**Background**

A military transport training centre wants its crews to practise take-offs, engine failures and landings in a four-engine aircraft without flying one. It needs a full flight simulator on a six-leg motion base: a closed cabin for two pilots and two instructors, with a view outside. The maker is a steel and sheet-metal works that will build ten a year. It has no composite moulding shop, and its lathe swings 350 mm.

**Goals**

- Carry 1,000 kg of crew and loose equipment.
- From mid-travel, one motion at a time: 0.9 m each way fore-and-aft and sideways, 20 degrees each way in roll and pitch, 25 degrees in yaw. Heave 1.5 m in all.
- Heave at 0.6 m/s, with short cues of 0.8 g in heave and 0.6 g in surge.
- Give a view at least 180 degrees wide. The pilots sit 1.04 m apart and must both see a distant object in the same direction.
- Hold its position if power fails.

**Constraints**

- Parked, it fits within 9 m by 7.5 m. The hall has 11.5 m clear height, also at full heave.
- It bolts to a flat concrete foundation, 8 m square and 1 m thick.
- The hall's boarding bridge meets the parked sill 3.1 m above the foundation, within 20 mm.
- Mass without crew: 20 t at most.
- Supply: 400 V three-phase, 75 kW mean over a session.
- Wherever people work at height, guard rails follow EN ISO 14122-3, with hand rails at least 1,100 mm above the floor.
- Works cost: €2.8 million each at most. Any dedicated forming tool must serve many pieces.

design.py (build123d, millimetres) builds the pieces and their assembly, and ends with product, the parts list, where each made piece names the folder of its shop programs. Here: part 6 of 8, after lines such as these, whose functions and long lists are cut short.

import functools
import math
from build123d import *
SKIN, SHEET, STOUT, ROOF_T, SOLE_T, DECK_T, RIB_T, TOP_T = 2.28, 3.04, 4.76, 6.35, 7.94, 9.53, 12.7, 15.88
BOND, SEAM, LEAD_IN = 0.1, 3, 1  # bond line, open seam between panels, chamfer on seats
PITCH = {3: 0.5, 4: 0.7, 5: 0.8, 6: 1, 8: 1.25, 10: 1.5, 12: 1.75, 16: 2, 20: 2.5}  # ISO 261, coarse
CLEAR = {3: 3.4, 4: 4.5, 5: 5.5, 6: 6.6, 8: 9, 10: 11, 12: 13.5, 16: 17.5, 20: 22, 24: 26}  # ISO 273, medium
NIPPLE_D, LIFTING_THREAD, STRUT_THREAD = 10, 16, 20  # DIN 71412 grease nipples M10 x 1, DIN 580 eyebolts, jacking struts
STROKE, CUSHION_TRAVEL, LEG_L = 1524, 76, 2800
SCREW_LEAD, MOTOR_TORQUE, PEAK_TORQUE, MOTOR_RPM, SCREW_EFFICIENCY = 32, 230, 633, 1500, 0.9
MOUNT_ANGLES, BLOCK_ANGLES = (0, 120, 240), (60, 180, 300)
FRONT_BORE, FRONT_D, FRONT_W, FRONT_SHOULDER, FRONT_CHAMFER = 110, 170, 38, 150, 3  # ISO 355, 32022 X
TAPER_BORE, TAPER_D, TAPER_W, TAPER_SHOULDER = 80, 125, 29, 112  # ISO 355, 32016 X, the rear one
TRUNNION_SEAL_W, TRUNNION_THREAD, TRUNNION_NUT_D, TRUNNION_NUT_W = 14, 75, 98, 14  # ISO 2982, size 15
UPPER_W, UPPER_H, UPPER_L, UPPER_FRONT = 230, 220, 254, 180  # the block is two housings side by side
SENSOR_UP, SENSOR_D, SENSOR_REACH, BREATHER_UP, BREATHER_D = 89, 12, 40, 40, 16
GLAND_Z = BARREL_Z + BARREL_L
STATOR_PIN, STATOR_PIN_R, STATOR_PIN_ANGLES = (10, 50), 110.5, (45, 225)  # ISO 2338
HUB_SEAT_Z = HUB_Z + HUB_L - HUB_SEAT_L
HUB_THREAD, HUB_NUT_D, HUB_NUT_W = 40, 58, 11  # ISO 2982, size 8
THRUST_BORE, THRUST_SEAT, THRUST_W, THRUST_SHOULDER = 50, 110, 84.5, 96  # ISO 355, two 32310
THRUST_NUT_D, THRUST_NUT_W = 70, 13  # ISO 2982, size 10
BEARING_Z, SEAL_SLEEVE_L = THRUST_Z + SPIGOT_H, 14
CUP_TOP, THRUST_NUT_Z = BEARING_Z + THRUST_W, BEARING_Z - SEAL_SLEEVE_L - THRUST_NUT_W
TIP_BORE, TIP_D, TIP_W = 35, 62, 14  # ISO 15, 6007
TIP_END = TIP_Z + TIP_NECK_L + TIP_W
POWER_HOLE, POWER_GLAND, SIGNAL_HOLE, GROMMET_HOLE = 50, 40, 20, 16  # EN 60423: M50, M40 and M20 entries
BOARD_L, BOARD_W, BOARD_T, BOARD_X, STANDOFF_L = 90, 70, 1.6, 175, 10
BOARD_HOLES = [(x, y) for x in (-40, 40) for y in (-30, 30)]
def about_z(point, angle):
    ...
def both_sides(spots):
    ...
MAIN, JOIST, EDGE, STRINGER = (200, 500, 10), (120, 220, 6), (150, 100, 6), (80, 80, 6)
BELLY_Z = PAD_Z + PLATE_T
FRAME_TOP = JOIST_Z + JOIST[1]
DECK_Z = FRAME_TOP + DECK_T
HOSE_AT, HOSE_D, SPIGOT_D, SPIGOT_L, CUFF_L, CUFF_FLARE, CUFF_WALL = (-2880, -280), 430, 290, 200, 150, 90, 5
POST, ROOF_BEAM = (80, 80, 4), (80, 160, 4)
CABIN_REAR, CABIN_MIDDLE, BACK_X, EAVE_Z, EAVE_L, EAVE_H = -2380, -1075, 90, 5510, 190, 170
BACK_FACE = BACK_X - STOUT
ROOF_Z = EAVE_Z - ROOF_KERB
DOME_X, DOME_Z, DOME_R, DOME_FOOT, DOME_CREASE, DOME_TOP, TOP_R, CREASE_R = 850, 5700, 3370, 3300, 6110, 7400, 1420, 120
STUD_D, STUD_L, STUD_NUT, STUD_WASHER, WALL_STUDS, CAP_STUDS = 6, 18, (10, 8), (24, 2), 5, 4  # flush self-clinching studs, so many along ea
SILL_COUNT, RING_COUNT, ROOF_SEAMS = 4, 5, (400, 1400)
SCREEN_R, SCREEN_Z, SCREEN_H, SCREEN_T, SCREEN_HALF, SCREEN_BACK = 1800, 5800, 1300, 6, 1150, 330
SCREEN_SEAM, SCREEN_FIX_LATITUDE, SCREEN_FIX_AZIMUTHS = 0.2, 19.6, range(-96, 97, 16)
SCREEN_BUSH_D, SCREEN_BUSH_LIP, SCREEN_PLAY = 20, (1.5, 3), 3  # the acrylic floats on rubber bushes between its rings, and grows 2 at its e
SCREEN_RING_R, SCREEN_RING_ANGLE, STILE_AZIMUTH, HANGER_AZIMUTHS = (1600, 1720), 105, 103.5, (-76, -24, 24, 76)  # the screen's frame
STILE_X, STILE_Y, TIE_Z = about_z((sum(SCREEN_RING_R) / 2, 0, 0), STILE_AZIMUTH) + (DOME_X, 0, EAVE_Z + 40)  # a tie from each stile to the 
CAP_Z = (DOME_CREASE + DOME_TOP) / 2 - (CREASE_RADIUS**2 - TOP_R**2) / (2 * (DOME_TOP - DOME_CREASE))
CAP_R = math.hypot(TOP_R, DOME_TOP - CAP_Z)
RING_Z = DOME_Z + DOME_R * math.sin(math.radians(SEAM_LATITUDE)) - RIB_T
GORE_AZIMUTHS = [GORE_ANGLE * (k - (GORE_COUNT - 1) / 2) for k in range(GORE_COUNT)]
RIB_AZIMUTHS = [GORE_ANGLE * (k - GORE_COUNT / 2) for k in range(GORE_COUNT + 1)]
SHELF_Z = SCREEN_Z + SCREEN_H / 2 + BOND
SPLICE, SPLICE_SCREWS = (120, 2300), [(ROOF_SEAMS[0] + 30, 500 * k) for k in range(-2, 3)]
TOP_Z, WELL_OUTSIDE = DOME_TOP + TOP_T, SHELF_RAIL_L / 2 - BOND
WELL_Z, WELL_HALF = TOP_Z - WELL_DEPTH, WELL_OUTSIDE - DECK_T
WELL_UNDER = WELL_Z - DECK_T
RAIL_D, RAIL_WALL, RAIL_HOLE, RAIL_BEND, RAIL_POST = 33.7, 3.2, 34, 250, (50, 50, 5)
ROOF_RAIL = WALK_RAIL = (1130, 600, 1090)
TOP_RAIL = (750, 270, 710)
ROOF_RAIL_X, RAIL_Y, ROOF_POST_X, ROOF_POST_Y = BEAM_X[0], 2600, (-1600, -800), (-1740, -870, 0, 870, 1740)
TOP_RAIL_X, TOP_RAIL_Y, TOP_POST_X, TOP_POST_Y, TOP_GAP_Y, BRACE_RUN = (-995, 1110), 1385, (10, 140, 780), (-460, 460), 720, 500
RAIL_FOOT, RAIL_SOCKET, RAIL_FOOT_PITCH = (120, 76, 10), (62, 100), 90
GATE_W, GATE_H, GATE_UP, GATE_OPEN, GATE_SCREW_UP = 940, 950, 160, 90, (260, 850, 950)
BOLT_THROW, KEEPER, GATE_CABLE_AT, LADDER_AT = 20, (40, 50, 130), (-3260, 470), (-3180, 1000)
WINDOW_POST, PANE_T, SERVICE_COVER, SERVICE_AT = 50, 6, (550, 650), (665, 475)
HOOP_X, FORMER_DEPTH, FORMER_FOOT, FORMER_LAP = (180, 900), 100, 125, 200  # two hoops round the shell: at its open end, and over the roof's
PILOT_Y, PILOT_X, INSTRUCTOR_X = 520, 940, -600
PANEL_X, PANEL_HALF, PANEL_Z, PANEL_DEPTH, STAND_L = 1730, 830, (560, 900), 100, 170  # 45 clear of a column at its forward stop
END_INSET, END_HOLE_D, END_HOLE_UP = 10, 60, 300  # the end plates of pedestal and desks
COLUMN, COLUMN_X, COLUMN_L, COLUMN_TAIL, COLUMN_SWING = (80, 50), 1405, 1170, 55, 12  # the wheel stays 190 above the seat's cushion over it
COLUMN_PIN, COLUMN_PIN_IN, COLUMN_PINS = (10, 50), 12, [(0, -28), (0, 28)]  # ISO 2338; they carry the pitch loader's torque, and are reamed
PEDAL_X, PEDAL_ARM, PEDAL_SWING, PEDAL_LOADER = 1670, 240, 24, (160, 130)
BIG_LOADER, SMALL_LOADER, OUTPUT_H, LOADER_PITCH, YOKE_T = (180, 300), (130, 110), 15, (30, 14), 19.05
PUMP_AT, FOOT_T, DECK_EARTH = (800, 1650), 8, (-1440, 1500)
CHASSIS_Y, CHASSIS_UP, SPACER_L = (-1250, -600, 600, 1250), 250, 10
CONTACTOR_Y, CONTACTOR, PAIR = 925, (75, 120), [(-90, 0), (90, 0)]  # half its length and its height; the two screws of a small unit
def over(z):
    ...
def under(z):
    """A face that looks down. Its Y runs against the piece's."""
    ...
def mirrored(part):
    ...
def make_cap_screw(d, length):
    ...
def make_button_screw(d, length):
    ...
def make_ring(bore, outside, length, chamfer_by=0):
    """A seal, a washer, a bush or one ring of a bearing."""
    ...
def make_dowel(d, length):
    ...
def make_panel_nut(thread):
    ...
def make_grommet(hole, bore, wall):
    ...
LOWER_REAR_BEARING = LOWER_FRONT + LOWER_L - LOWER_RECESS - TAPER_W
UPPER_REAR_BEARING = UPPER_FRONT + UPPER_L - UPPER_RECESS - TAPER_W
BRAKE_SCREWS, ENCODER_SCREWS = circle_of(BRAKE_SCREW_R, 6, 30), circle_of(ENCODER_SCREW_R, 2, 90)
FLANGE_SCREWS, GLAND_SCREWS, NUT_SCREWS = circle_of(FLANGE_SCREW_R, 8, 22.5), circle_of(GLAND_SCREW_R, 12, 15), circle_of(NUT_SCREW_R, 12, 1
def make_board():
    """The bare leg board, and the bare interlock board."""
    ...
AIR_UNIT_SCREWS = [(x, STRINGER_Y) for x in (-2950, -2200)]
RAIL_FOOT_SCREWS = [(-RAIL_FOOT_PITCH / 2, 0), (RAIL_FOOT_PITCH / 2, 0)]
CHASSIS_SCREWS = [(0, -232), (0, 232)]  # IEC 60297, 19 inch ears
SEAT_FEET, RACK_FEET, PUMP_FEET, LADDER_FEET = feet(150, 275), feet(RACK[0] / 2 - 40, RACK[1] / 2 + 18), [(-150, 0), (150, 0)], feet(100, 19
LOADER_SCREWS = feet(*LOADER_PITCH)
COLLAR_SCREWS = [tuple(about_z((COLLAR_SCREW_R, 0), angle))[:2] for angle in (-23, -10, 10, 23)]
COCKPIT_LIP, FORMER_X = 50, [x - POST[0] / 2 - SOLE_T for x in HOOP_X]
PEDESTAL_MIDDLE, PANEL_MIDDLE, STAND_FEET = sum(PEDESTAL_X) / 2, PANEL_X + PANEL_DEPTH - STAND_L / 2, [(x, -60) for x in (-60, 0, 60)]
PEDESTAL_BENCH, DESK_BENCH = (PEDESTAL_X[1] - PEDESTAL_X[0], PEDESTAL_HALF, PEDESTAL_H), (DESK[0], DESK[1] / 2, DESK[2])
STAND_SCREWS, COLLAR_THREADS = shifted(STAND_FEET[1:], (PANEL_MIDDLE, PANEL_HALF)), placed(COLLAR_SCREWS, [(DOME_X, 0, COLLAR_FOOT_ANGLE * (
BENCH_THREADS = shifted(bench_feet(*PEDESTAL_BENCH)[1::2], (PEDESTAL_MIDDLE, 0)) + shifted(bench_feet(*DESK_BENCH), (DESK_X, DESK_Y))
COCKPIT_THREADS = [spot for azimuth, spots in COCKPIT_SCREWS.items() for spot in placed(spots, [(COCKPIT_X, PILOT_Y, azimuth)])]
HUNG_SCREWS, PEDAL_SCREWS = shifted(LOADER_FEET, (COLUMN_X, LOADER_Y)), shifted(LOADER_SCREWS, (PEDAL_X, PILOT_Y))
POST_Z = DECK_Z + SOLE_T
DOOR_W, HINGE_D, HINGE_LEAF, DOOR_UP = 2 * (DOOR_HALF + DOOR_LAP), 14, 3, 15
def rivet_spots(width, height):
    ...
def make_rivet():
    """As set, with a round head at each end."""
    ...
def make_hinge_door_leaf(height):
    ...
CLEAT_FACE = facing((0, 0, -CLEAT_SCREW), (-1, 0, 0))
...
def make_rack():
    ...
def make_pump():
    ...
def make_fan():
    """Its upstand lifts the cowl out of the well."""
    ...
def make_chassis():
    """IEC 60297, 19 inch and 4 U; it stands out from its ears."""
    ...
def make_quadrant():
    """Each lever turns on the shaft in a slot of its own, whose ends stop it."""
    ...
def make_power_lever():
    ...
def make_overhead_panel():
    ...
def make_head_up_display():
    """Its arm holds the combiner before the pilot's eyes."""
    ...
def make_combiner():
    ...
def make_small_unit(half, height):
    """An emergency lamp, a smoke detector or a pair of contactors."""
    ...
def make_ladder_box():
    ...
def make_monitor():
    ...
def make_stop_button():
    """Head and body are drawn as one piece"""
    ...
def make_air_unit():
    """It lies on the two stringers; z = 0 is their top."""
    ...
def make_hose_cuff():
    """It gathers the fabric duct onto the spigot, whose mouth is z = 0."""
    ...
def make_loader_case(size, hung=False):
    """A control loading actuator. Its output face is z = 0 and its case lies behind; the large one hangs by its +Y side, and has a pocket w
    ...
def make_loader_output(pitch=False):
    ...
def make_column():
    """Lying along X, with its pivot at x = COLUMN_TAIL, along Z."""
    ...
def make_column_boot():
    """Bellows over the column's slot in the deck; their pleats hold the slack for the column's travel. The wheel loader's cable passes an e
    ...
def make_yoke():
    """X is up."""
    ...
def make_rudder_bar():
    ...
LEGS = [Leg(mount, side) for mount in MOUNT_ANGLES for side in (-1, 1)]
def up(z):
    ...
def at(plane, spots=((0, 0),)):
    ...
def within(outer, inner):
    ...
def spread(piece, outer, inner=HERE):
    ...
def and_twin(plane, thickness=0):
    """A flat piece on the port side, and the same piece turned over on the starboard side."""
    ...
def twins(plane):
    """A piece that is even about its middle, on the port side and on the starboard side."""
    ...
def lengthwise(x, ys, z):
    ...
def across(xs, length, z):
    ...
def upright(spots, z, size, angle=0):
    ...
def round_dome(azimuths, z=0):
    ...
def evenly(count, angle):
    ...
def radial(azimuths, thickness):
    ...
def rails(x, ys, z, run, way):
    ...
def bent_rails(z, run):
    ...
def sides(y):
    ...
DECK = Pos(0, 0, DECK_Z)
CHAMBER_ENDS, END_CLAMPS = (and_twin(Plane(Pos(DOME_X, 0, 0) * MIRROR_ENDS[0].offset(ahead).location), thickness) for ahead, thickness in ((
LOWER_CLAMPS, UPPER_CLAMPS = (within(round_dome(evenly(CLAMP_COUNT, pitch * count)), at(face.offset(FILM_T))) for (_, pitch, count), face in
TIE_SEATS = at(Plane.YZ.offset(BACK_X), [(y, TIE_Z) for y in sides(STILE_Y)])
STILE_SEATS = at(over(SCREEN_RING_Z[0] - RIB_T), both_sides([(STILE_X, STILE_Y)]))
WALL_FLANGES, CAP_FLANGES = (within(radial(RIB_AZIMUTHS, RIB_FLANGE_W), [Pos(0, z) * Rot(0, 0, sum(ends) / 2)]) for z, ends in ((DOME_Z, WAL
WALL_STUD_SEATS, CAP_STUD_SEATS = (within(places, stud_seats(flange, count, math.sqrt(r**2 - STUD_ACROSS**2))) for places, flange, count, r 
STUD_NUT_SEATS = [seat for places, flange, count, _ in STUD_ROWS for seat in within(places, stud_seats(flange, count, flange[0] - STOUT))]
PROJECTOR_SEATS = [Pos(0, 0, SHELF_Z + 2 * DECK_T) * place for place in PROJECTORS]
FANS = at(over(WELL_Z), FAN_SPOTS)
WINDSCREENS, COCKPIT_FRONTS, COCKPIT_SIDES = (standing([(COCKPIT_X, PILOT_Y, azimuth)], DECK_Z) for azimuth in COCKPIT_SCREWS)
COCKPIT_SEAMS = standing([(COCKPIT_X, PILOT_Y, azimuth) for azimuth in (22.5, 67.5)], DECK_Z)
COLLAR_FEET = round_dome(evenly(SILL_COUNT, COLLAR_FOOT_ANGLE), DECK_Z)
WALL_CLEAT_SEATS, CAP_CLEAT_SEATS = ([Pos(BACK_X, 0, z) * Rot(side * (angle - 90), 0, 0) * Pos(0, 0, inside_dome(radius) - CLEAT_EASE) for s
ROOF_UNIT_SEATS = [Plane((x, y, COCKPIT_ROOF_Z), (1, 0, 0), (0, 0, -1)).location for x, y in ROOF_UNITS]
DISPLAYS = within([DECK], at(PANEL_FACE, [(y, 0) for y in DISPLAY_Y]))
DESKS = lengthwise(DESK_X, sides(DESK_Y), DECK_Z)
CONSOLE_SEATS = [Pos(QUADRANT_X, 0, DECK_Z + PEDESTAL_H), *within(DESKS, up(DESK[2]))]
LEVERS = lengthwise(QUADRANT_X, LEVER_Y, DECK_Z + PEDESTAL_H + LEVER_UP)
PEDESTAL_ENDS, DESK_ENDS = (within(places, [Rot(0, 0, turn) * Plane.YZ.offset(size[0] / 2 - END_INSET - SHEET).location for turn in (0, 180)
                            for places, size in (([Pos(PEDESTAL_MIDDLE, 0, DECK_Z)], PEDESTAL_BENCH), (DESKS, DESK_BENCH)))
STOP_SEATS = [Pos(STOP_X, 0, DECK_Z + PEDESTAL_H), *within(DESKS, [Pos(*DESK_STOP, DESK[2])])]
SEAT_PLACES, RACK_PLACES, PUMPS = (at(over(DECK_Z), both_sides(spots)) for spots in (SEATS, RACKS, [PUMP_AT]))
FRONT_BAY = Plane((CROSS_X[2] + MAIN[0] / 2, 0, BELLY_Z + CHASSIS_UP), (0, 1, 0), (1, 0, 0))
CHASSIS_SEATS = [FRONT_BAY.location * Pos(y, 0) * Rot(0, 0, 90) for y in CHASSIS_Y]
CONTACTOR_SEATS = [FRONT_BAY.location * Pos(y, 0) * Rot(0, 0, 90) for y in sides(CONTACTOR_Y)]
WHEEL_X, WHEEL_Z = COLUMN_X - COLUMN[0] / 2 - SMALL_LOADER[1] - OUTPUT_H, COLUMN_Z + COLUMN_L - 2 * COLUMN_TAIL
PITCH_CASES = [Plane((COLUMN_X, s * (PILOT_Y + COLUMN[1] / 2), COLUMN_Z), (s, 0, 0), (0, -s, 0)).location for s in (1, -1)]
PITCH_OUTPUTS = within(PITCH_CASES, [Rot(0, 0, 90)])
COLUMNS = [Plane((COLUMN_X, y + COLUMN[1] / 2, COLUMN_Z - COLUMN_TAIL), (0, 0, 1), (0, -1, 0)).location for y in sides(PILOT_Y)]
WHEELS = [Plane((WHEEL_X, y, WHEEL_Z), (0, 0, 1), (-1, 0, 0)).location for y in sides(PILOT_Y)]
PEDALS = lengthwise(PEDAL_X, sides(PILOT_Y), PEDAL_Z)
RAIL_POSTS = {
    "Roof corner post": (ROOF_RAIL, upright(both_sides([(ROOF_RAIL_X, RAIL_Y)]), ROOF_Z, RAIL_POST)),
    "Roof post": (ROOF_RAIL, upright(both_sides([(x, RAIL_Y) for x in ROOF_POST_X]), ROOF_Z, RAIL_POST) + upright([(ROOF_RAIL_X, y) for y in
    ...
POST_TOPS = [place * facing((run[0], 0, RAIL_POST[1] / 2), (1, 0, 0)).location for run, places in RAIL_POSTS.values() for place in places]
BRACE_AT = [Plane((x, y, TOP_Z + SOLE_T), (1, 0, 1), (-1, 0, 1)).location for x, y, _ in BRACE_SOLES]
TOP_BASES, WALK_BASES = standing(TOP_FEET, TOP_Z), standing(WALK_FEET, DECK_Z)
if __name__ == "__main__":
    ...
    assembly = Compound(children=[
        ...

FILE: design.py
        Pos(0, 0, DOME_TOP) * make_top_plate(0),  # Rear top plate-1
        Pos(0, 0, DOME_TOP) * make_top_plate(1),  # Middle top plate-1
        Pos(0, 0, DOME_TOP) * make_top_plate(2),  # Front top plate-1
        Pos(0, 0, WELL_UNDER) * make_well_pan(0),  # Rear well pan-1
        Pos(0, 0, WELL_UNDER) * make_well_pan(1),  # Front well pan-1
        Pos(0, 0, WELL_UNDER - DECK_T) * make_top_splice(),  # Top splice-1
        *spread(make_button_screw(8, 25), at(over(WELL_Z), SPLICE_SCREWS)),  # Splice screw
        *spread(make_fan(), FANS),  # Roof fan
        *spread(make_button_screw(8, 20), FANS, at(over(FOOT_T), FAN_SCREWS)),  # Fan screw
        *spread(make_rolled(*DOME_COLLAR), round_dome(evenly(SILL_COUNT, SILL_ANGLE), POST_Z)),  # Dome collar
        *spread(make_collar_foot(), COLLAR_FEET),  # Collar foot
        *spread(make_button_screw(8, 16), COLLAR_FEET, at(over(SOLE_T), COLLAR_SCREWS)),  # Collar screw
        *spread(make_sill(), round_dome(evenly(SILL_COUNT, SILL_ANGLE), SILL_TOP - RIB_T)),  # Sill
        *spread(make_wall_rib(), radial(RIB_AZIMUTHS, RIB_T)),  # Wall rib
        *spread(make_chamber_end(), CHAMBER_ENDS),  # Chamber end
        *spread(make_crease_ring(), round_dome(evenly(RING_COUNT, RING_ANGLE), RING_Z)),  # Crease ring
        *spread(make_cap_rib(), radial(RIB_AZIMUTHS[1:-1], RIB_T)),  # Cap rib
        *spread(make_short_cap_rib(), radial(sides(RIB_AZIMUTHS[0]), RIB_T)),  # Short cap rib
        *spread(make_rib_flange(WALL_FLANGE, WALL_STUDS), WALL_FLANGES),  # Wall flange
        *spread(make_rib_flange(CAP_FLANGE, CAP_STUDS), CAP_FLANGES),  # Cap flange
        *spread(make_skin_stud(), WALL_STUD_SEATS + CAP_STUD_SEATS, at(under(0))),  # Skin stud
        *spread(make_skin_nut(), STUD_NUT_SEATS),  # Skin nut
        *spread(make_wall_gore(), [on_sphere(DOME_R, DOME_Z, WALL_MIDDLE, a) for a in GORE_AZIMUTHS]),  # Wall gore
        WALL_END_FRAME * make_wall_end(),  # Port wall end-1
        on_sphere(DOME_R, DOME_Z, WALL_MIDDLE, -END_MIDDLE) * mirrored(make_wall_end()),  # Starboard wall end-1
        *spread(make_cap_gore(), [on_sphere(CAP_R, CAP_Z, CAP_MIDDLE, a) for a in GORE_AZIMUTHS]),  # Cap gore
        CAP_END_FRAME * make_cap_end(),  # Port cap end-1
        on_sphere(CAP_R, CAP_Z, CAP_MIDDLE, -CAP_END_MIDDLE) * mirrored(make_cap_end()),  # Starboard cap end-1
        *spread(make_cleat(DOME_R), WALL_CLEAT_SEATS),  # Wall cleat
        *spread(make_cleat(CAP_R), CAP_CLEAT_SEATS),  # Cap cleat
        *spread(make_button_screw(6, 12), WALL_CLEAT_SEATS + CAP_CLEAT_SEATS, at(CLEAT_FACE.offset(STOUT))),  # Cleat screw
        Pos(DOME_X, 0, 0) * make_mirror(),  # Mirror film-1
        *spread(make_film_clamp(*LOWER_CLAMP), LOWER_CLAMPS),  # Lower film clamp
        *spread(make_film_clamp(*UPPER_CLAMP), UPPER_CLAMPS),  # Upper film clamp
        *spread(make_end_clamp(), END_CLAMPS),  # End film clamp
        *spread(make_button_screw(6, 20), within(LOWER_CLAMPS, clamp_seats(*LOWER_CLAMP)) + within(UPPER_CLAMPS, clamp_seats(*UPPER_CLAMP)), up(ROOF_T)),  # Film screw
        *spread(make_button_screw(6, 16), [clamp * seat * face.location for clamp, face in zip(END_CLAMPS, (over(ROOF_T), under(0))) for seat in END_CLAMP_SEATS]),  # Film end screw
        Pos(DOME_X, 0, SCREEN_Z) * make_screen_middle(),  # Screen middle-1
        *spread(make_screen_wing(), and_twin(Plane((DOME_X, 0, SCREEN_Z), (0, 1, 0), (0, 0, 1)))),  # Screen wing
        *spread(make_screen_ring(), [place for z in SCREEN_RING_Z for place in round_dome(evenly(2, SCREEN_RING_ANGLE), z)]),  # Screen ring
        *spread(make_screen_stile(), upright(both_sides([(STILE_X, STILE_Y)]), SCREEN_RING_Z[1] + DECK_T, RAIL_POST)),  # Screen stile
        *spread(make_screen_tie(), lengthwise(BACK_X + RIB_T, sides(STILE_Y), TIE_Z - RAIL_POST[1] / 2)),  # Screen tie
        *spread(make_tie_plate(), TIE_SEATS + STILE_SEATS),  # Tie plate
        *spread(make_button_screw(8, 25), STILE_SEATS, up(RIB_T + DECK_T)),  # Stile screw
        *spread(make_button_screw(8, 20), TIE_SEATS, at(under(-STOUT))),  # Screen tie screw
        *spread(make_screen_cleat(), [place * Rot(turn, 0, 0) for turn in (0, 180) for place in round_dome(SCREEN_FIX_AZIMUTHS, SCREEN_Z)]),  # Screen cleat
        *spread(make_grommet(SCREEN_BUSH_D, CLEAR[6], SCREEN_T), round_dome([0], SCREEN_Z), screen_fixings(SCREEN_R)),  # Screen bush
        *spread(make_button_screw(6, 20), round_dome([0], SCREEN_Z), screen_fixings(SCREEN_R + SCREEN_BUSH_LIP[1])),  # Screen screw
        *spread(make_screen_arm(), round_dome(HANGER_AZIMUTHS, SCREEN_ARM_Z), [Pos(SCREEN_ARM_IN, 0, 0)]),  # Screen arm
        *spread(make_screen_hanger(), within(round_dome(HANGER_AZIMUTHS), upright([(HANGER_R, 0)], SCREEN_ARM_Z + POST[1], POST))),  # Hanger
        Pos(0, 0, SHELF_Z + DECK_T) * make_shelf(),  # Projector shelf-1
        *spread(make_projector(), PROJECTOR_SEATS),  # Projector
        *spread(make_button_screw(8, 20), PROJECTOR_SEATS, at(under(-DECK_T), PROJECTOR_FEET)),  # Projector screw
        *spread(make_rail_post(ROOF_RAIL), RAIL_POSTS["Roof corner post"][1]),  # Roof corner post
        *spread(make_rail_post(ROOF_RAIL, True), RAIL_POSTS["Roof post"][1]),  # Roof post
        *spread(make_straight_rail(ROOF_SIDE_L), rails(BACK_FACE, sides(RAIL_Y), ROOF_Z, ROOF_RAIL, (-1, 0, 0))),  # Roof side rail
        *spread(make_straight_rail(ROOF_REAR_L), rails(ROOF_RAIL_X, [-ROOF_REAR_L / 2], ROOF_Z, ROOF_RAIL, (0, 1, 0))),  # Roof rear rail
        *spread(make_rail_post(TOP_RAIL), RAIL_POSTS["Top end post"][1]),  # Top end post
        *spread(make_rail_post(TOP_RAIL, True), RAIL_POSTS["Top post"][1]),  # Top post
        *spread(make_bent_rail(TOP_PATH), bent_rails(TOP_Z, TOP_RAIL)),  # Top side rail

        *spread(make_straight_rail(TOP_REAR_L), rails(TOP_RAIL_X[0], [-TOP_REAR_L / 2], TOP_Z, TOP_RAIL, (0, 1, 0))),  # Top rear rail
        *spread(make_rail_brace(), BRACE_AT),  # Rail brace
        *spread(make_gate_post(), RAIL_POSTS["Gate post"][1]),  # Gate post
        *spread(make_rail_post(WALK_RAIL, True), RAIL_POSTS["Walkway post"][1]),  # Walkway post
        *spread(make_bent_rail(WALK_PATH), bent_rails(DECK_Z, WALK_RAIL)),  # Walkway rail
        *spread(make_post_cap(), POST_TOPS),  # Post cap
        *spread(make_rail_foot(), TOP_BASES + WALK_BASES),  # Rail foot
        *spread(make_button_screw(10, 25), TOP_BASES, at(over(RAIL_FOOT[2]), RAIL_FOOT_SCREWS)),  # Top rail screw
        *spread(make_button_screw(10, 30), WALK_BASES, at(over(RAIL_FOOT[2]), RAIL_FOOT_SCREWS)),  # Walkway rail screw
        GATE.location * make_gate(),  # Gate-1
        Pos(GATE_HINGE_AT) * make_gate_post_leaf(),  # Gate post leaf-1
        Pos(GATE_HINGE_AT) * make_hinge_door_leaf(GATE_H),  # Gate leaf-1
        *spread(make_rivet(), at(GATE.offset(HINGE_LEAF), rivet_spots(GATE_W, GATE_H))),  # Gate rivet
        *spread(make_button_screw(6, 10), [Pos(GATE_HINGE_AT) * seat.location for seat in GATE_HINGE_SCREWS] + within([Pos(LATCH_AT)], at(LATCH_BACK.offset(SKIN), LATCH_SCREWS))),  # Gate screw
        Pos(LATCH_AT) * make_gate_latch(),  # Gate latch-1
        Pos(LATCH_AT) * make_gate_bolt(),  # Gate bolt-1
        Pos(LATCH_AT) * make_gate_keeper(),  # Gate keeper-1
        Pos(LATCH_AT) * LOCK_PIN_TIP.location * make_lock_pin(),  # Lock pin-1
        *spread(make_button_screw(6, 55), [Pos(LATCH_AT)], at(KEEPER_FACE, KEEPER_SCREWS)),  # Keeper screw
        Pos(*LADDER_AT, DECK_Z) * make_ladder_box(),  # Escape ladder-1
        *spread(make_button_screw(8, 16), [Pos(*LADDER_AT, DECK_Z)], at(over(FOOT_T), LADDER_FEET)),  # Ladder screw
        WINDSCREENS[0] * make_cockpit_panel(0),  # Port windscreen-1
        WINDSCREENS[1] * mirrored(make_cockpit_panel(0)),  # Starboard windscreen-1
        *spread(make_cockpit_panel(45), COCKPIT_FRONTS),  # Cockpit front
        COCKPIT_SIDES[0] * make_cockpit_panel(90),  # Port cockpit side-1
        COCKPIT_SIDES[1] * mirrored(make_cockpit_panel(90)),  # Starboard cockpit side-1
        *spread(make_window_pane(0), and_twin(Plane(WINDSCREENS[0] * WINDOW_FACE.offset(BOND).location), PANE_T)),  # Windscreen pane
        *spread(make_window_pane(), COCKPIT_FRONTS + COCKPIT_SIDES, at(WINDOW_FACE.offset(BOND))),  # Window pane
        *spread(make_button_screw(6, 12), at(over(DECK_Z + SHEET), both_sides(BENCH_THREADS + COCKPIT_THREADS))),  # Floor screw
        Pos(0, 0, COCKPIT_ROOF_Z) * make_cockpit_roof(),  # Cockpit roof-1
        *spread(make_hoop_beam(), across(HOOP_X, HOOP_L, HOOP_Z)),  # Hoop beam
        *spread(make_former(), [place for x in FORMER_X for place in and_twin(Plane((x, PILOT_Y, DECK_Z), (0, 1, 0), (1, 0, 0)), SOLE_T)]),  # Former
        *spread(make_seam_strap(0), COCKPIT_SEAMS),  # Lower strap
        *spread(make_seam_strap(1), COCKPIT_SEAMS),  # Window strap
        *spread(make_seam_strap(2), COCKPIT_SEAMS),  # Crown strap
        *spread(make_overhead_panel(), ROOF_UNIT_SEATS[:1]),  # Overhead panel
        *spread(make_head_up_display(), ROOF_UNIT_SEATS[1:]),  # Head-up display
        *spread(make_combiner(), ROOF_UNIT_SEATS[1:]),  # Combiner
        *spread(make_button_screw(6, 12), ROOF_UNIT_SEATS, at(under(-STOUT), PAIR)),  # Roof unit screw
        DECK * make_instrument_panel(),  # Instrument panel-1
        *spread(make_panel_stand(), [Pos(PANEL_MIDDLE, y, DECK_Z) * Rot(0, 0, turn) for y, turn in zip(sides(PANEL_HALF), (0, 180))]),  # Panel stand
        *spread(make_button_screw(8, 20), at(over(DECK_Z + DECK_T), both_sides(STAND_SCREWS))),  # Stand screw
        *spread(make_display(), DISPLAYS),  # Display
        *spread(make_button_screw(4, 12), DISPLAYS, at(over(6), DISPLAY_SCREWS)),  # Display screw
        Pos(PEDESTAL_MIDDLE, 0, DECK_Z) * make_pedestal(),  # Pedestal-1
        *spread(make_desk(), DESKS),  # Instructor desk
        *spread(make_bench_end(*PEDESTAL_BENCH), PEDESTAL_ENDS),  # Pedestal end
        *spread(make_bench_end(*DESK_BENCH), DESK_ENDS),  # Desk end
        *spread(make_grommet(END_HOLE_D, END_HOLE_D - 10, SHEET), PEDESTAL_ENDS + DESK_ENDS, [Pos(0, END_HOLE_UP, SHEET)]),  # Console grommet
        *spread(make_quadrant(), CONSOLE_SEATS[:1]),  # Throttle quadrant
        *spread(make_power_lever(), LEVERS),  # Power lever
        *spread(make_monitor(), CONSOLE_SEATS[1:]),  # Monitor
        *spread(make_button_screw(6, 12), CONSOLE_SEATS, at(under(-SHEET), PAIR)),  # Console screw
        *spread(make_stop_button(), STOP_SEATS),  # Stop button
        *spread(make_panel_nut(22), STOP_SEATS, up(-SHEET - 5)),  # Button nut
        *spread(make_seat(), SEAT_PLACES),  # Seat
        *spread(make_button_screw(8, 16), SEAT_PLACES, at(over(FOOT_T), SEAT_FEET)),  # Seat screw
        *spread(make_rack(), RACK_PLACES),  # Rack
        *spread(make_button_screw(8, 16), RACK_PLACES, at(over(FOOT_T), RACK_FEET)),  # Rack screw
        *spread(make_pump(), PUMPS),  # Vacuum pump
        *spread(make_button_screw(8, 16), PUMPS, at(over(FOOT_T), PUMP_FEET)),  # Pump screw
        Pos(0, 0, BELLY_Z + STRINGER[1]) * make_air_unit(),  # Air unit-1
        Pos(*HOSE_AT, BELLY_Z - SPIGOT_L) * make_hose_cuff(),  # Hose cuff-1
        *spread(make_button_screw(6, 16), at(over(BELLY_Z + STRINGER[1] + FOOT_T), both_sides(AIR_UNIT_SCREWS))),  # Air unit screw
        *spread(make_chassis(), CHASSIS_SEATS),  # Chassis
        *spread(make_button_screw(6, 20), CHASSIS_SEATS, at(over(FOOT_T), CHASSIS_SCREWS)),  # Chassis screw
        *spread(make_small_unit(*CONTACTOR), CONTACTOR_SEATS),  # Loader contactor
        *spread(make_button_screw(6, 20), CONTACTOR_SEATS, at(over(FOOT_T), PAIR)),  # Contactor screw
        *spread(make_ring(3.2, 6, SPACER_L), at(FRONT_BAY, BOARD_HOLES)),  # Spacer
        FRONT_BAY.offset(SPACER_L).location * make_board(),  # Interlock board-1
        *spread(make_cap_screw(3, 20), at(FRONT_BAY.offset(SPACER_L + BOARD_T), BOARD_HOLES)),  # Interlock screw
        *spread(make_loader_case(BIG_LOADER, True), PITCH_CASES),  # Pitch loader
        *spread(make_loader_output(True), PITCH_OUTPUTS),  # Pitch output
        *spread(make_loader_case(SMALL_LOADER), WHEELS),  # Small loader
        *spread(make_loader_output(), WHEELS),  # Small output
        *spread(make_loader_case(PEDAL_LOADER), PEDALS),  # Pedal loader
        *spread(make_loader_output(), PEDALS),  # Pedal output
        *spread(make_cap_screw(8, 100), at(over(DECK_Z), both_sides(HUNG_SCREWS))),  # Loader bolt
        *spread(make_button_screw(8, 20), at(under(FRAME_TOP), both_sides(PEDAL_SCREWS))),  # Loader screw
        *spread(make_column(), COLUMNS),  # Control column
        *spread(make_cap_screw(8, 60), PITCH_OUTPUTS, at(over(COLUMN[1]), LOADER_SCREWS)),  # Column screw
        *spread(make_dowel(*COLUMN_PIN), PITCH_OUTPUTS, at(over(-COLUMN_PIN_IN), COLUMN_PINS)),  # Column pin
        *spread(make_column_boot(), twins(Plane((COLUMN_X, PILOT_Y, DECK_Z)))),  # Column boot
        *spread(make_cap_screw(8, 90), WHEELS, at(under(WHEEL_X - COLUMN_X - COLUMN[0] / 2), LOADER_SCREWS)),  # Wheel loader screw
        *spread(make_yoke(), WHEELS),  # Yoke
        *spread(make_button_screw(8, 30), WHEELS, at(over(YOKE_T), LOADER_SCREWS)),  # Yoke screw
        *spread(make_rudder_bar(), PEDALS),  # Rudder bar
        *spread(make_button_screw(8, 20), PEDALS, at(over(DECK_T), LOADER_SCREWS)),  # Rudder screw
    ])

    # ------------------------------------------------------------ pieces
    S355, DC01, AL5052, AL6063 = "structural steel S355", "steel DC01", "aluminium 5052-H32", "aluminium 6063-T6"
    BLACK, WHITE, GREY, DARK, STEEL = "black paint", "#f2f4f7 paint", "grey paint", "dark grey paint", "steel"

    def made(material, finish, *names, **more):
        return {name: {"folder": name.lower().replace(" ", "_"), "material": material, "finish": finish, **more} for name in names}

    def bought(what, grams, finish, material="steel", **more):
        return {"bought": what, "grams": grams, "finish": finish, "material": material, **more}

    def thread(male, d, pitch, start, end):
        return {"male": male, "d": d, "pitch": pitch, "from": list(start), "to": list(end)}

    def axial(male, d, pitch, z0, z1):
        return thread(male, d, pitch, (0, 0, z0), (0, 0, z1))

    def tapped(d, plane, spots, depth):
        return [thread(False, d, PITCH[d], plane.from_local_coords((*s, 0)), plane.from_local_coords((*s, -depth))) for s in spots]

    def lock_nut(name, d, pitch, width, grams):
        return bought(f"self-locking bearing nut {name}, M{d} x {pitch}", grams, STEEL, threads=[axial(False, d, pitch, 0, width)])

    def trunnion_thread(rear_bearing):
        return [axial(True, TRUNNION_THREAD, 2, rear_bearing + TAPER_W - 1, rear_bearing + TAPER_W + 18)]

    FRONT, TAPER = "tapered roller bearing 32022 X, 110 x 170 x 38", "tapered roller bearing 32016 X, 80 x 125 x 29"
    THRUST = "matched pair of tapered roller bearings 32310, 50 x 110 x 84.5, preloaded, with grease holes in its spacer"
    TAIL, TIP = "sealed ball bearing 6207-2RS C3, 35 x 72 x 17, greased for life", "sealed ball bearing 6007-2RS, 35 x 62 x 14"
    MOTOR = "frameless brushless servomotor, 12 poles, 400 V, 1500 rpm, 230 N m at 54 A lastingly, 633 N m at 150 A for 10 s, with thermal switch"
    BRAKE = "spring-applied multi-disc friction brake 550 N m, for emergency stops of 10 kJ from 1500 rpm, shuts in 60 ms, released by 24 V 2 A"
    ENCODER = "inductive absolute multi-turn encoder 58 mm, 5 V, scale hub for a 12 mm shaft"
    BALL_SCREW = "ground ball screw 63 x 32 with preloaded flange nut and flush grease nipple, ends machined"
    # Load-bearing screws are of class 10.9 or 12.9, and every screw is set with threadlocker.
    pieces = {
        **made(S355, BLACK, "Floor plate", "Block shoe", "Lower block", "Block cover", "Beacon post", "Beacon cap", "Upper housing", "Block flange", "Block nose", "Foot fork", "Foot pot",
               "Tail shield", "Thrust housing", "Tube flange", "Tube", "Head sleeve", "Cushion barrel", "Gland", "Rod fork"),
        **made(DC01, BLACK, "Bulkhead", "Bulkhead lid", "Nut hood", "Terminal tray", "Terminal cover"),
        **made("alloy steel 42CrMo4", STEEL, "Lower trunnion", threads=trunnion_thread(LOWER_REAR_BEARING)),
        **made("alloy steel 42CrMo4", STEEL, "Upper trunnion", threads=trunnion_thread(UPPER_REAR_BEARING)),
        **made("case-hardening steel 16MnCr5", STEEL, "Joint pin"),
        **made("steel C45", "zinc steel", "Pin cap", "Tip cap"),
        **made("steel C45", STEEL, "Rotor hub", "Seal sleeve"),
        **made(S355, STEEL, "Piston"),
        **made(S355, "chrome", "Rod"),
        **made(AL6063, BLACK, "Motor housing"),
        **made("phosphor bronze", "phosphor bronze", "Guide bush", "Tip bush"),
        **made("FR4", "green plastic", "Leg board"),
        "Anchor bolt": bought("resin anchor M24 x 300 with nut and washer", 400, "zinc steel", hosted=True),
        **{name: {"bought": size} for name, size in {
            "Block bolt": "ISO4017 M20x280", "Flange bolt": "ISO4017 M20x130", "Nose bolt": "ISO4017 M20x100", "Pin bolt": "ISO4017 M12x25", "Tip bolt": "ISO4017 M12x25",
            "Tie screw": "ISO4762 M12x160", "Brake screw": "ISO4762 M8x80", "Encoder screw": "ISO4762 M3x10", "Nut screw": "ISO4762 M6x25", "Board screw": "ISO4762 M3x8",
            "Cover screw": "ISO7380 M8x20", "Bulkhead screw": "ISO7380 M8x16", "Hood screw": "ISO7380 M8x16", "Tray screw": "ISO7380 M6x12", "Lid screw": "ISO7380 M5x8",
            "Earth screw": "ISO7380 M8x10", "Motor earth screw": "ISO7380 M6x12", "Lid nut": "CLINCH M5", "Stator pin": "ISO2338 10x50",
            "Cross pin": "ISO2338 20x120", "Standoff": "STANDOFF M3x10"}.items()},
        **{name: {"bought": size, "finish": "blackened steel"} for name, size in {
            "Housing bolt": "ISO4762 M16x250", "Foot screw": "ISO4762 M12x140", "Shield screw": "ISO4762 M12x55", "Flange screw": "ISO4762 M12x100", "Gland screw": "ISO4762 M8x35"}.items()},
        **{name: bought("hardened locating pin, shank 25 x 30, round head 24.9 x 30 with tapered nose", 215, STEEL) for name in ("Block dowel", "Flange dowel")},
        "Housing dowel": bought("hardened parallel pin ISO 8735, 40 m6 x 80", 720, STEEL),  # its drawing thread and air flat are left off
        "Diamond pin": bought("hardened locating pin, shank 25 x 30, diamond head 24.9 x 30 with tapered nose", 190, STEEL),
        "Front cone": bought(FRONT, 1850, STEEL), "Front cup": bought(FRONT, 1200, STEEL), "Rear cone": bought(TAPER, 750, STEEL), "Rear cup": bought(TAPER, 520, STEEL),
        "Thrust cones": bought(THRUST, 2300, STEEL), "Thrust cups": bought(THRUST, 1500, STEEL),
        "Tail bearing inner": bought(TAIL, 130, STEEL), "Tail bearing outer": bought(TAIL, 160, STEEL), "Tip bearing inner": bought(TIP, 70, STEEL), "Tip bearing outer": bought(TIP, 90, STEEL),
        # The two bearings, their spacer and their washers are drawn as one ring
        "Needle bearing": bought("set of two needle roller bearings NK 45/30 with drilled spacer, seals and thrust washers, 45 x 55 x 80", 420, STEEL),
        "Trunnion seal": bought("shaft seal 130 x 170 x 12", 190, "black rubber", "rubber NBR"),
        "End cap": bought("end cover seal 125 x 12", 90, "black rubber", "rubber NBR"),
        "Grease nipple": bought("grease nipple DIN 71412 A, M10 x 1", 7, "zinc steel", threads=[axial(True, NIPPLE_D, 1, 0, -5.5)]),
        "Grease plug": bought("screw plug M16 x 1.5 with collar and seal", 26, "zinc steel", threads=[axial(True, BREATHER_D, 1.5, 0, -8)]),
        "Shaft seal": bought("shaft seal 60 x 80 x 8", 30, "black rubber", "rubber NBR"),
        "Tail seal": bought("shaft seal 35 x 62 x 7", 22, "black rubber", "rubber FKM"),
        "Tail spring": bought("ball bearing disc spring 71.5 x 50.5 x 0.7, 2.1 high when free, 220 N", 11, "blackened steel", "spring steel", flexible=True),
        "Wiper": bought("rod wiper 95 x 110 x 10, metal cased", 60, "black rubber", "rubber NBR"),
        "Guide band": bought("bronze-filled PTFE guide strip 40 x 1.5, for a 130 bore", 70, "brown plastic", "PTFE", flexible=True),
        "Lower cushion": bought("annular hydraulic end buffer 126 x 66 x 113.5, stroke 76, 7 kJ, with spring return", 6500, STEEL),
        "Upper cushion": bought("annular hydraulic end buffer 174 x 112 x 131, telescopic, stroke 76, 7 kJ, with spring return", 9500, STEEL),
        "Trunnion nut": lock_nut("KMK 15", TRUNNION_THREAD, 2, TRUNNION_NUT_W, 280),
        "Thrust nut": lock_nut("KMK 10", THRUST_BORE, 1.5, THRUST_NUT_W, 180),
        "Rotor nut": lock_nut("KMK 8", HUB_THREAD, 1.5, HUB_NUT_W, 110),
        "Rotor key": bought("parallel key DIN 6885 A 14 x 9 x 100", 96, STEEL), "Brake key": bought("parallel key DIN 6885 A 10 x 8 x 63", 38, STEEL),
        "Stator": bought(MOTOR, 44000, "copper"), "Rotor": bought(MOTOR, 11200, STEEL),
        "Brake": bought(BRAKE, 9000, STEEL, threads=tapped(3, under(0), ENCODER_SCREWS, 10)), "Brake disc": bought(BRAKE, 1500, STEEL),
        "Encoder": bought(ENCODER, 220, "aluminium", "aluminium"), "Encoder hub": bought(ENCODER, 60, STEEL),
        "Ball screw": bought(BALL_SCREW, 46000, STEEL, threads=[axial(True, HUB_THREAD, 1.5, HUB_SEAT_Z - 16, HUB_SEAT_Z + 2), axial(True, THRUST_BORE, 1.5, THRUST_NUT_Z - 4, THRUST_NUT_Z + THRUST_NUT_W + 1),
                                                                *tapped(12, over(TIP_END - 0.5), [(0, 0)], 24)]),
        "Ball nut": bought(BALL_SCREW, 6500, STEEL),
        # The limit switch sees the piston over the upper cushion's travel, and the park switch sees nut and piston over the lower cushion's.
        "Limit switch": bought("inductive limit switch M12 x 1, 4 mm, break contact, 24 V 10 mA", 70, "#d8c420 plastic", "brass", threads=[axial(True, SENSOR_D, 1, 0, -SENSOR_REACH)]),
        "Park switch": bought("short inductive limit switch M12 x 1, 4 mm, break contact, 24 V 10 mA", 45, BLACK, "brass", threads=[axial(True, SENSOR_D, 1, 0, -9)]),
        **{name: bought("sintered breather M16 x 1.5", 30, "brass", "brass", threads=[axial(True, BREATHER_D, 1.5, 0, -12)]) for name in ("Breather", "Rod breather")},
        "Power connector": bought("keyed motor connector size 3, 630 V 150 A, plug and socket with M50 thread", 1200, "nickel", "zinc", threads=[axial(True, POWER_HOLE, 1.5, 0, -16)]),
        "Power nut": bought("lock nut M50 x 1.5", 30, "nickel", "brass", threads=[axial(False, POWER_HOLE, 1.5, 0, 5)]),
        "Signal connector": bought("keyed signal connector M20, 17 poles, socket and plug", 130, "nickel", "zinc", threads=[axial(True, SIGNAL_HOLE, 1.5, 0, -16)]),
        "Signal nut": bought("lock nut M20 x 1.5", 9, "nickel", "brass", threads=[axial(False, SIGNAL_HOLE, 1.5, 0, 5)]),
        "Grommet": bought("cable grommet 16 x 11", 2, "black rubber", "rubber EPDM"),
        "Blind grommet": bought("blind grommet 16", 2, "black rubber", "rubber EPDM"),
        "Power gland": bought("cable gland M40 x 1.5 with strain relief, for 26 mm", 190, "nickel", "brass", threads=[axial(True, POWER_GLAND, 1.5, 0, -16)]),
        "Power gland nut": bought("lock nut M40 x 1.5", 22, "nickel", "brass", threads=[axial(False, POWER_GLAND, 1.5, 0, 5)]),
        "Signal gland": bought("cable gland M20 x 1.5 with strain relief, for 12 mm", 40, "nickel", "brass", threads=[axial(True, SIGNAL_HOLE, 1.5, 0, -16)]),
        "Beacon": bought("LED warning beacon 24 V 3 W, M20 stem", 200, "#b01828 plastic", "PC", threads=[axial(True, 20, 1.5, 0, -12)]),
    }

    # ------------------------------------------------------------ copies by name
    def copies(name, count, first=1):
        return [f"{name}-{first + k}" for k in range(count)]

    def set_of(name, count, n):
        """The n-th set of so many copies."""
        return copies(name, count, (n - 1) * count + 1)

    def nth(n, *names):
        return [f"{name}-{n}" for name in names]

    def put(names, way=(0, 0, 1), travel=300):
        return {"put": [names] if isinstance(names, str) else names, "from": list(way), "travel": travel}

    def group(name, first, *steps):
        return {"group": name, "steps": [{"put": [first] if isinstance(first, str) else first}, *steps]}

    # ------------------------------------------------------------ the motion base
    bodies, joints, loops, couples, joins, stops, bends, drives, order = {"floor": []}, [], [], [], [], [], [], [], []
    on_base = [*copies("Upper housing", 6), *copies("Housing bolt", 24), *copies("Block flange", 3), *copies("Block nose", 3), *copies("Flange bolt", 24), *copies("Nose bolt", 6),
               *copies("Housing dowel", 12), *copies("Flange dowel", 3), *copies("Diamond pin", 3, 7), *copies("End cap", 6), *copies("Grease nipple", 6, 19),
               *copies("Nut hood", 3), *copies("Hood screw", 12), *copies("Front cup", 6, 7), *copies("Rear cup", 6, 7), *copies("Trunnion seal", 6, 7)]
    LEG_FORCE, PEAK_FORCE = (math.floor(2 * math.pi * torque * SCREW_EFFICIENCY / SCREW_LEAD * 10) * 100 for torque in (MOTOR_TORQUE, PEAK_TORQUE))
    # A leg is lifted by eyebolts in its thrust housing and head sleeve, and lies on a trestle until its upper housing is bolted. The platform is let down, and is propped
    # for a change of leg, on six jacking struts that screw into the block flanges. Crane, eyebolts, trestles and struts belong to the hall.

    for m, angle in enumerate(MOUNT_ANGLES, 1):
        inward = about_z((-1, 0, 0), angle)
        joins += [[f"Floor plate-{m}", shoe, "weld"] for shoe in set_of("Block shoe", 2, m)]
        joins += [[pin, f"Block flange-{m}", "press"] for pin in (f"Flange dowel-{m}", f"Diamond pin-{m + 6}")]
        lid_nuts, grommet = set_of("Lid nut", 4, m + 6), "Grommet-13" if m == 1 else f"Blind grommet-{m - 1}"
        joins += [[copy, f"Bulkhead-{m}", "press"] for copy in (*lid_nuts, grommet)]
        glands = [step for k, side in ((2 * m - 1, about_z((0, -1, 0), angle)), (2 * m, about_z((0, 1, 0), angle)))
                  for step in (put(nth(k, "Power gland", "Signal gland"), side, 30), put([f"Power gland nut-{k}", f"Signal nut-{k + 12}"], -side, 30))]
        order += [put(f"Floor plate-{m}"), put(set_of("Block shoe", 2, m))]
        if m == 1:
            joins += [["Floor plate-1", "Beacon post-1", "weld"], ["Beacon post-1", "Beacon cap-1", "weld"]]
            order += [put("Beacon post-1"), put("Beacon cap-1"), put("Beacon-1")]
        order += [put(set_of("Anchor bolt", 8, m)), put(set_of("Block dowel", 2, m) + set_of("Diamond pin", 2, m)), put(f"Earth screw-{m}"),
                  group(f"bulkhead {m}", f"Bulkhead-{m}", *[{"put": lid_nuts[k::2], "path": [[0, 0, -10], list(about_z((0, y, 0), angle))]} for k, y in ((0, -60), (1, 60))], *glands, put(grommet, -inward, 20),
                        *[put(set_of(f"{kind} {part}", 2, m + 3), way, 30) for kind in ("Power", "Signal") for part, way in (("connector", inward), ("nut", -inward))]),
                  put(f"@bulkhead {m}"), put(set_of("Bulkhead screw", 2, m)), put(f"Bulkhead lid-{m}"), put(set_of("Lid screw", 4, m + 6), travel=30)]

    for n, leg in enumerate(LEGS, 1):
        u, way, out = n + 6, leg.way, leg.tube.x_dir
        bodies[f"lower trunnion {n}"] = nth(n, "Lower trunnion", "Front cone", "Rear cone", "Trunnion nut", "Needle bearing", "Grease nipple")
        bodies[f"tube {n}"] = [
            *nth(n, "Joint pin", "Pin cap", "Pin bolt", "Foot fork", "Foot pot", "Tail shield", "Tail bearing outer", "Tail spring", "Tail seal", "Brake", "Encoder", "Motor housing", "Stator", "Thrust housing", "Thrust cups",
                 "Tube flange", "Lower cushion", "Tube", "Park switch", "Grease plug", "Head sleeve", "Cushion barrel", "Limit switch", "Upper cushion", "Gland", "Guide bush", "Wiper",
                 "Terminal tray", "Terminal cover", "Motor earth screw", "Leg board", "Power connector", "Power nut", "Signal connector", "Signal nut"), f"Grease nipple-{n + 24}", f"Grease nipple-{n + 30}",
            *[copy for name, count in (("Foot screw", 4), ("Shield screw", 4), ("Brake screw", 6), ("Encoder screw", 2), ("Tie screw", 4), ("Flange screw", 8), ("Gland screw", 12), ("Breather", 2),
                                       ("Tray screw", 4), ("Lid screw", 4), ("Lid nut", 4), ("Standoff", 4), ("Board screw", 4), ("Grommet", 2), ("Shaft seal", 2), ("Stator pin", 2)) for copy in set_of(name, count, n)]]
        bodies[f"screw {n}"] = [*nth(n, "Ball screw", "Tail bearing inner", "Brake disc", "Encoder hub", "Rotor", "Rotor hub", "Rotor key", "Rotor nut", "Thrust cones", "Seal sleeve", "Thrust nut",
                                     "Tip bearing inner", "Tip cap", "Tip bolt"), *set_of("Brake key", 2, n)]
        bodies[f"tip {n}"] = nth(n, "Tip bush", "Tip bearing outer")
        bodies[f"rod {n}"] = [*nth(n, "Rod", "Ball nut", "Piston", "Guide band", "Rod fork", "Rod breather", "Cross pin"), *set_of("Nut screw", 12, n), *nth(u, "Joint pin", "Pin cap", "Pin bolt")]
        bodies[f"upper trunnion {n}"] = [f"Upper trunnion-{n}", *nth(u, "Front cone", "Rear cone", "Trunnion nut", "Needle bearing", "Grease nipple")]
        # The four joint hinges of a leg have no stops and cannot turn all round: the strokes keep the lower swing within 47 degrees,
        # the lower tilt between -40 and 13, the upper tilt between -45 and 35 and the upper swing within 63. They are listed without a range
        joints += [
            {"name": f"lower swing {n}", "type": "hinge", "on": "floor", "moves": f"lower trunnion {n}", "at": leg.foot, "axis": leg.back},
            {"name": f"lower tilt {n}", "type": "hinge", "on": f"lower trunnion {n}", "moves": f"tube {n}", "at": leg.foot, "axis": leg.tube.y_dir},
            {"name": f"leg {n}", "type": "turn-slide", "on": f"tube {n}", "moves": f"rod {n}", "at": leg.tube.from_local_coords((0, 0, GLAND_Z)), "axis": way, "range": {"slide": [0, STROKE], "turn": [-48, 48]}},
            {"name": f"motor {n}", "type": "hinge", "on": f"tube {n}", "moves": f"screw {n}", "at": leg.tube.from_local_coords((0, 0, BEARING_Z)), "axis": way},
            {"name": f"tip {n}", "type": "hinge", "on": f"screw {n}", "moves": f"tip {n}", "at": leg.tube.from_local_coords((0, 0, TIP_END - TIP_W / 2)), "axis": way},
            {"name": f"upper tilt {n}", "type": "hinge", "on": f"rod {n}", "moves": f"upper trunnion {n}", "at": leg.head, "axis": leg.rod.y_dir}]
        if n == 1:
            joints += [{"name": "upper swing 1", "type": "hinge", "on": "upper trunnion 1", "moves": "platform", "at": leg.head, "axis": leg.inward}]
        else:
            loops += [{"between": ["platform", f"upper trunnion {n}"], "at": leg.head + leg.inward * seat, "axis": leg.inward}
                      for seat in (UPPER_FRONT + TRUNNION_SEAL_W + FRONT_W / 2, UPPER_REAR_BEARING + TAPER_W / 2)]
        # The rod's own turn moves the nut too, by 4 mm at most, which the controller allows for; the ratio leaves it out
        couples += [{"follows": f"motor {n}", "drive": f"leg {n}.slide", "ratio": -360 / SCREW_LEAD, "between": nth(n, "Ball screw", "Ball nut"), "unit": True}]
        drives += [{"joint": f"leg {n}.slide", "by": nth(n, "Stator", "Rotor"), "rated": LEG_FORCE, "peak": PEAK_FORCE, "speed": MOTOR_RPM * SCREW_LEAD / 60, "brake": True}]
        stops += [{"joint": f"leg {n}.slide", "at": 0, "between": nth(n, "Ball nut", "Lower cushion")}, {"joint": f"leg {n}.slide", "at": STROKE, "between": nth(n, "Piston", "Upper cushion")}]
        # The tip bolt's glue is its threadlocker, that of a bearing ring is retaining compound, and the grommets' press is the grip of their lips
        joins += [[*nth(n, a, b), how] for a, b, how in (
            ("Foot fork", "Foot pot", "weld"), ("Tube", "Tube flange", "weld"), ("Tube", "Head sleeve", "weld"), ("Head sleeve", "Cushion barrel", "weld"), ("Rod", "Piston", "weld"),
            ("Stator", "Motor housing", "press"), ("Rotor", "Rotor hub", "glue"), ("Lower cushion", "Tube flange", "press"), ("Upper cushion", "Gland", "press"),
            ("Guide bush", "Gland", "press"), ("Wiper", "Gland", "press"), ("Tip bearing outer", "Tip bush", "press"), ("Cross pin", "Rod fork", "press"), ("Tip bolt", "Ball screw", "glue"),
            ("Tail bearing inner", "Ball screw", "press"), ("Tail seal", "Tail shield", "press"), ("Encoder hub", "Ball screw", "glue"))]
        for k, trunnion, housing in ((n, "Lower trunnion", "Lower block"), (u, "Upper trunnion", "Upper housing")):
            joins += [[f"Needle bearing-{k}", f"{trunnion}-{n}", "press"], [f"Front cone-{k}", f"{trunnion}-{n}", "glue"]]
            joins += [[copy, f"{housing}-{n}", "press"] for copy in nth(k, "Trunnion seal", "Front cup", "Rear cup")]
        joins += [[copy, f"Terminal tray-{n}", "press"] for copy in set_of("Standoff", 4, n) + set_of("Lid nut", 4, n) + set_of("Grommet", 2, n)]
        joins += [[copy, f"Block shoe-{n}", "press"] for copy in nth(n, "Block dowel", "Diamond pin")]
        joins += [[copy, f"Motor housing-{n}", "press"] for copy in set_of("Stator pin", 2, n)]
        upper_seal, lower_seal = set_of("Shaft seal", 2, n)
        joins += [[upper_seal, f"Tube flange-{n}", "press"], [lower_seal, f"Thrust housing-{n}", "press"]]
        housing_dowels = set_of("Housing dowel", 2, (n - 2) % 6 + 1)
        joins += [[copy, f"Upper housing-{n}", "press"] for copy in (*housing_dowels, f"End cap-{n}")]

        def pinned(k, trunnion, shaft, side):
            return [put(f"@{trunnion}", shaft, 200), put(f"Joint pin-{k}", -side, 150), put(f"Pin cap-{k}", side, 20), put(f"Pin bolt-{k}", side, 40)]

        def bearings(k, shaft):
            return [put(nth(k, "Front cone", "Front cup"), -shaft, 70), put(nth(k, "Rear cone", "Rear cup"), shaft, 80), put(f"Trunnion seal-{k}", -shaft, 30)]

        flange_screws = [{"put": [copy for copy, (x, _) in zip(set_of("Flange screw", 8, n), FLANGE_SCREWS) if x * side > 0], "path": [list(way * 110), list(out * 200 * side)]} for side in (1, -1)]
        order += [
            group(f"foot {n}", f"Foot fork-{n}", put(f"Foot pot-{n}", way, 50)),
            group(f"cylinder {n}", f"Tube-{n}", put(f"Tube flange-{n}", -way, 60), put(f"Head sleeve-{n}", way, 350), put(f"Cushion barrel-{n}", way, 100), put(upper_seal, -way, 30),
                  put(f"Lower cushion-{n}", way, 1900), put([*nth(n, "Limit switch", "Park switch"), f"Breather-{2 * n - 1}"], out, 40), put(f"Breather-{2 * n}", leg.tube.y_dir, 40), put(f"Grease plug-{n}", -out, 20)),
            group(f"rod {n}", f"Rod-{n}", put(f"Piston-{n}", -way, 60), {"put": [f"Guide band-{n}"], "in_place": "wound"}),
            group(f"gland {n}", f"Gland-{n}", put(f"Guide bush-{n}", -way, 110), put(f"Wiper-{n}", way, 30), put(f"Grease nipple-{n + 30}", out, 20), put(f"Upper cushion-{n}", -way, 100)),
            group(f"rotor {n}", f"Rotor hub-{n}", put(f"Rotor-{n}", way, 260)),
            group(f"tip {n}", f"Tip bush-{n}", put(nth(n, "Tip bearing inner", "Tip bearing outer"), -way, 40)),
            group(f"thrust housing {n}", f"Thrust housing-{n}", put(lower_seal, -way, 30), put(f"Grease nipple-{n + 24}", leg.tube.y_dir, 20)),
            group(f"shield {n}", f"Tail shield-{n}", put(f"Tail seal-{n}", -way, 30), put(f"Tail spring-{n}", way, 40), put(nth(n, "Tail bearing inner", "Tail bearing outer"), way, 40)),
            group(f"stator {n}", f"Motor housing-{n}", put(f"Stator-{n}", way, 320), *[put(pin, out.rotate(Axis((0, 0, 0), way), a), 60) for pin, a in zip(set_of("Stator pin", 2, n), STATOR_PIN_ANGLES)]),
            group(f"tray {n}", f"Terminal tray-{n}", put(set_of("Standoff", 4, n), -out, 20), {"put": set_of("Lid nut", 4, n), "path": [list(-out * 10), list(leg.tube.y_dir * 200)]}, put(f"Leg board-{n}", out, 130), put(set_of("Board screw", 4, n), out, 120),
                  put(nth(n, "Power connector", "Signal connector"), -way, 30), put(nth(n, "Power nut", "Signal nut"), way, 25), put(f"Grommet-{2 * n - 1}", -way, 20), put(f"Grommet-{2 * n}", way, 20)),
            group(f"lower trunnion {n}", f"Lower trunnion-{n}", put(f"Needle bearing-{n}", leg.tube.y_dir, 100), put(f"Grease nipple-{n}", -leg.back, 20)),
            group(f"upper trunnion {n}", f"Upper trunnion-{n}", put(f"Needle bearing-{u}", leg.rod.y_dir, 100), put(f"Grease nipple-{u}", -leg.inward, 20)),
            group(f"lower block {n}", f"Lower block-{n}", *bearings(n, leg.back), put(f"Grease nipple-{n + 12}", travel=20)),
            group(f"upper housing {n}", f"Upper housing-{n}", *bearings(u, leg.inward), put(housing_dowels, travel=50), put(f"Grease nipple-{n + 18}", leg.housing.x_dir, 20)),
            group(f"leg {n}", nth(n, "Ball screw", "Ball nut"),
                  put(f"@tip {n}", way, 50), put(f"Tip cap-{n}", way, 20), put(f"Tip bolt-{n}", way, 40), put(f"@rod {n}", way, 1750), put(set_of("Nut screw", 12, n), -way, 40),
                  put(f"@cylinder {n}", -way, 2500), put(nth(n, "Thrust cones", "Thrust cups"), -way, 600), put(f"Seal sleeve-{n}", -way, 520), put(f"@thrust housing {n}", -way, 600),
                  *flange_screws, put(f"Thrust nut-{n}", -way, 520), put(f"Rotor key-{n}", out, 30), put(f"@rotor {n}", -way, 430), put(f"Rotor nut-{n}", -way, 310),
                  put(f"@stator {n}", -way, 460), put(set_of("Tie screw", 4, n), way, 190), put(f"@shield {n}", -way, 150),
                  put(set_of("Shield screw", 4, n), -way, 70), put(f"Brake key-{2 * n - 1}", out, 30), put(f"Brake key-{2 * n}", -out, 30), put(nth(n, "Brake", "Brake disc"), -way, 110), put(set_of("Brake screw", 6, n), -way, 100),
                  put(nth(n, "Encoder", "Encoder hub"), -way, 40), put(set_of("Encoder screw", 2, n), -way, 40), put(f"@foot {n}", -way, 120), put(set_of("Foot screw", 4, n), -way, 170),
                  put(f"@gland {n}", way, 300), put(set_of("Gland screw", 12, n), way, 50), put(f"Rod fork-{n}", way, 90), put(f"Cross pin-{n}", leg.rod.x_dir, 140), put(f"Rod breather-{n}", way, 220),
                  put(f"@tray {n}", out, 50), put([*set_of("Tray screw", 4, n), f"Motor earth screw-{n}"], out, 120), put(f"Terminal cover-{n}", out, 130), put(set_of("Lid screw", 4, n), out, 30),
                  *pinned(n, f"lower trunnion {n}", leg.back, leg.tube.y_dir), *pinned(u, f"upper trunnion {n}", leg.inward, leg.rod.y_dir),
                  put(f"@lower block {n}", leg.back, 260), put(f"Trunnion nut-{n}", leg.back, 40), put(f"Block cover-{n}", leg.back, 15), put(set_of("Cover screw", 4, n), leg.back, 30),
                  put(f"@upper housing {n}", leg.inward, 300), put(f"Trunnion nut-{u}", leg.inward, 50), put(f"End cap-{n}", leg.inward, 30)),
            put(f"@leg {n}", travel=2500), put(set_of("Block bolt", 4, n), travel=320)]

    # ------------------------------------------------------------ the platform's pieces
    def tapped_pair(grams, what, finish=DARK):
        return bought(what, grams, finish, "aluminium", threads=tapped(6, under(0), PAIR, 12))

    PITCH_LOADER, SMALL = "control loading servo actuator 400 N m, 48 V 25 A, with force sensor, encoder and end stops", "control loading servo actuator 120 N m, 48 V 10 A, with force sensor and encoder"
    HINGE = "continuous torque hinge, aluminium, 2000 long"
    QUADRANT = "throttle quadrant for four engines, each lever with a friction brake and an angle sensor, 28 V 3 A"
    PEDAL = "control loading servo actuator 240 N m, 48 V 15 A, with force sensor and encoder"
    GATE_HINGE, GATE_LATCH = f"continuous spring hinge, self-closing, with stop at 90 degrees, aluminium, {GATE_H} long", "slam latch with spring bolt 16 x 24, throw 20"
    GATE_LOCK = "guard-locking keeper, 3 kN, locked by spring, released by solenoid 24 V 0.3 A, with two safety contacts 24 V 2 A that close when bolt and pin are home"
    OUTPUT_THREADS = tapped(8, over(0), LOADER_SCREWS, OUTPUT_H - 1)
    pieces |= {
        **made(S355, GREY, "Main beam", "Cross beam", "Front cross beam", "Spine", "Rear stringer", "Middle stringer", "Front stringer", "Outrigger", "Nose sill", "Joist", "Rear bearer", "Front bearer", "Edge beam", "End beam",
               "Noggin", "Rear noggin", "Loader bearer", "Sill stub"),
        **made(S355, WHITE, "Pad"),
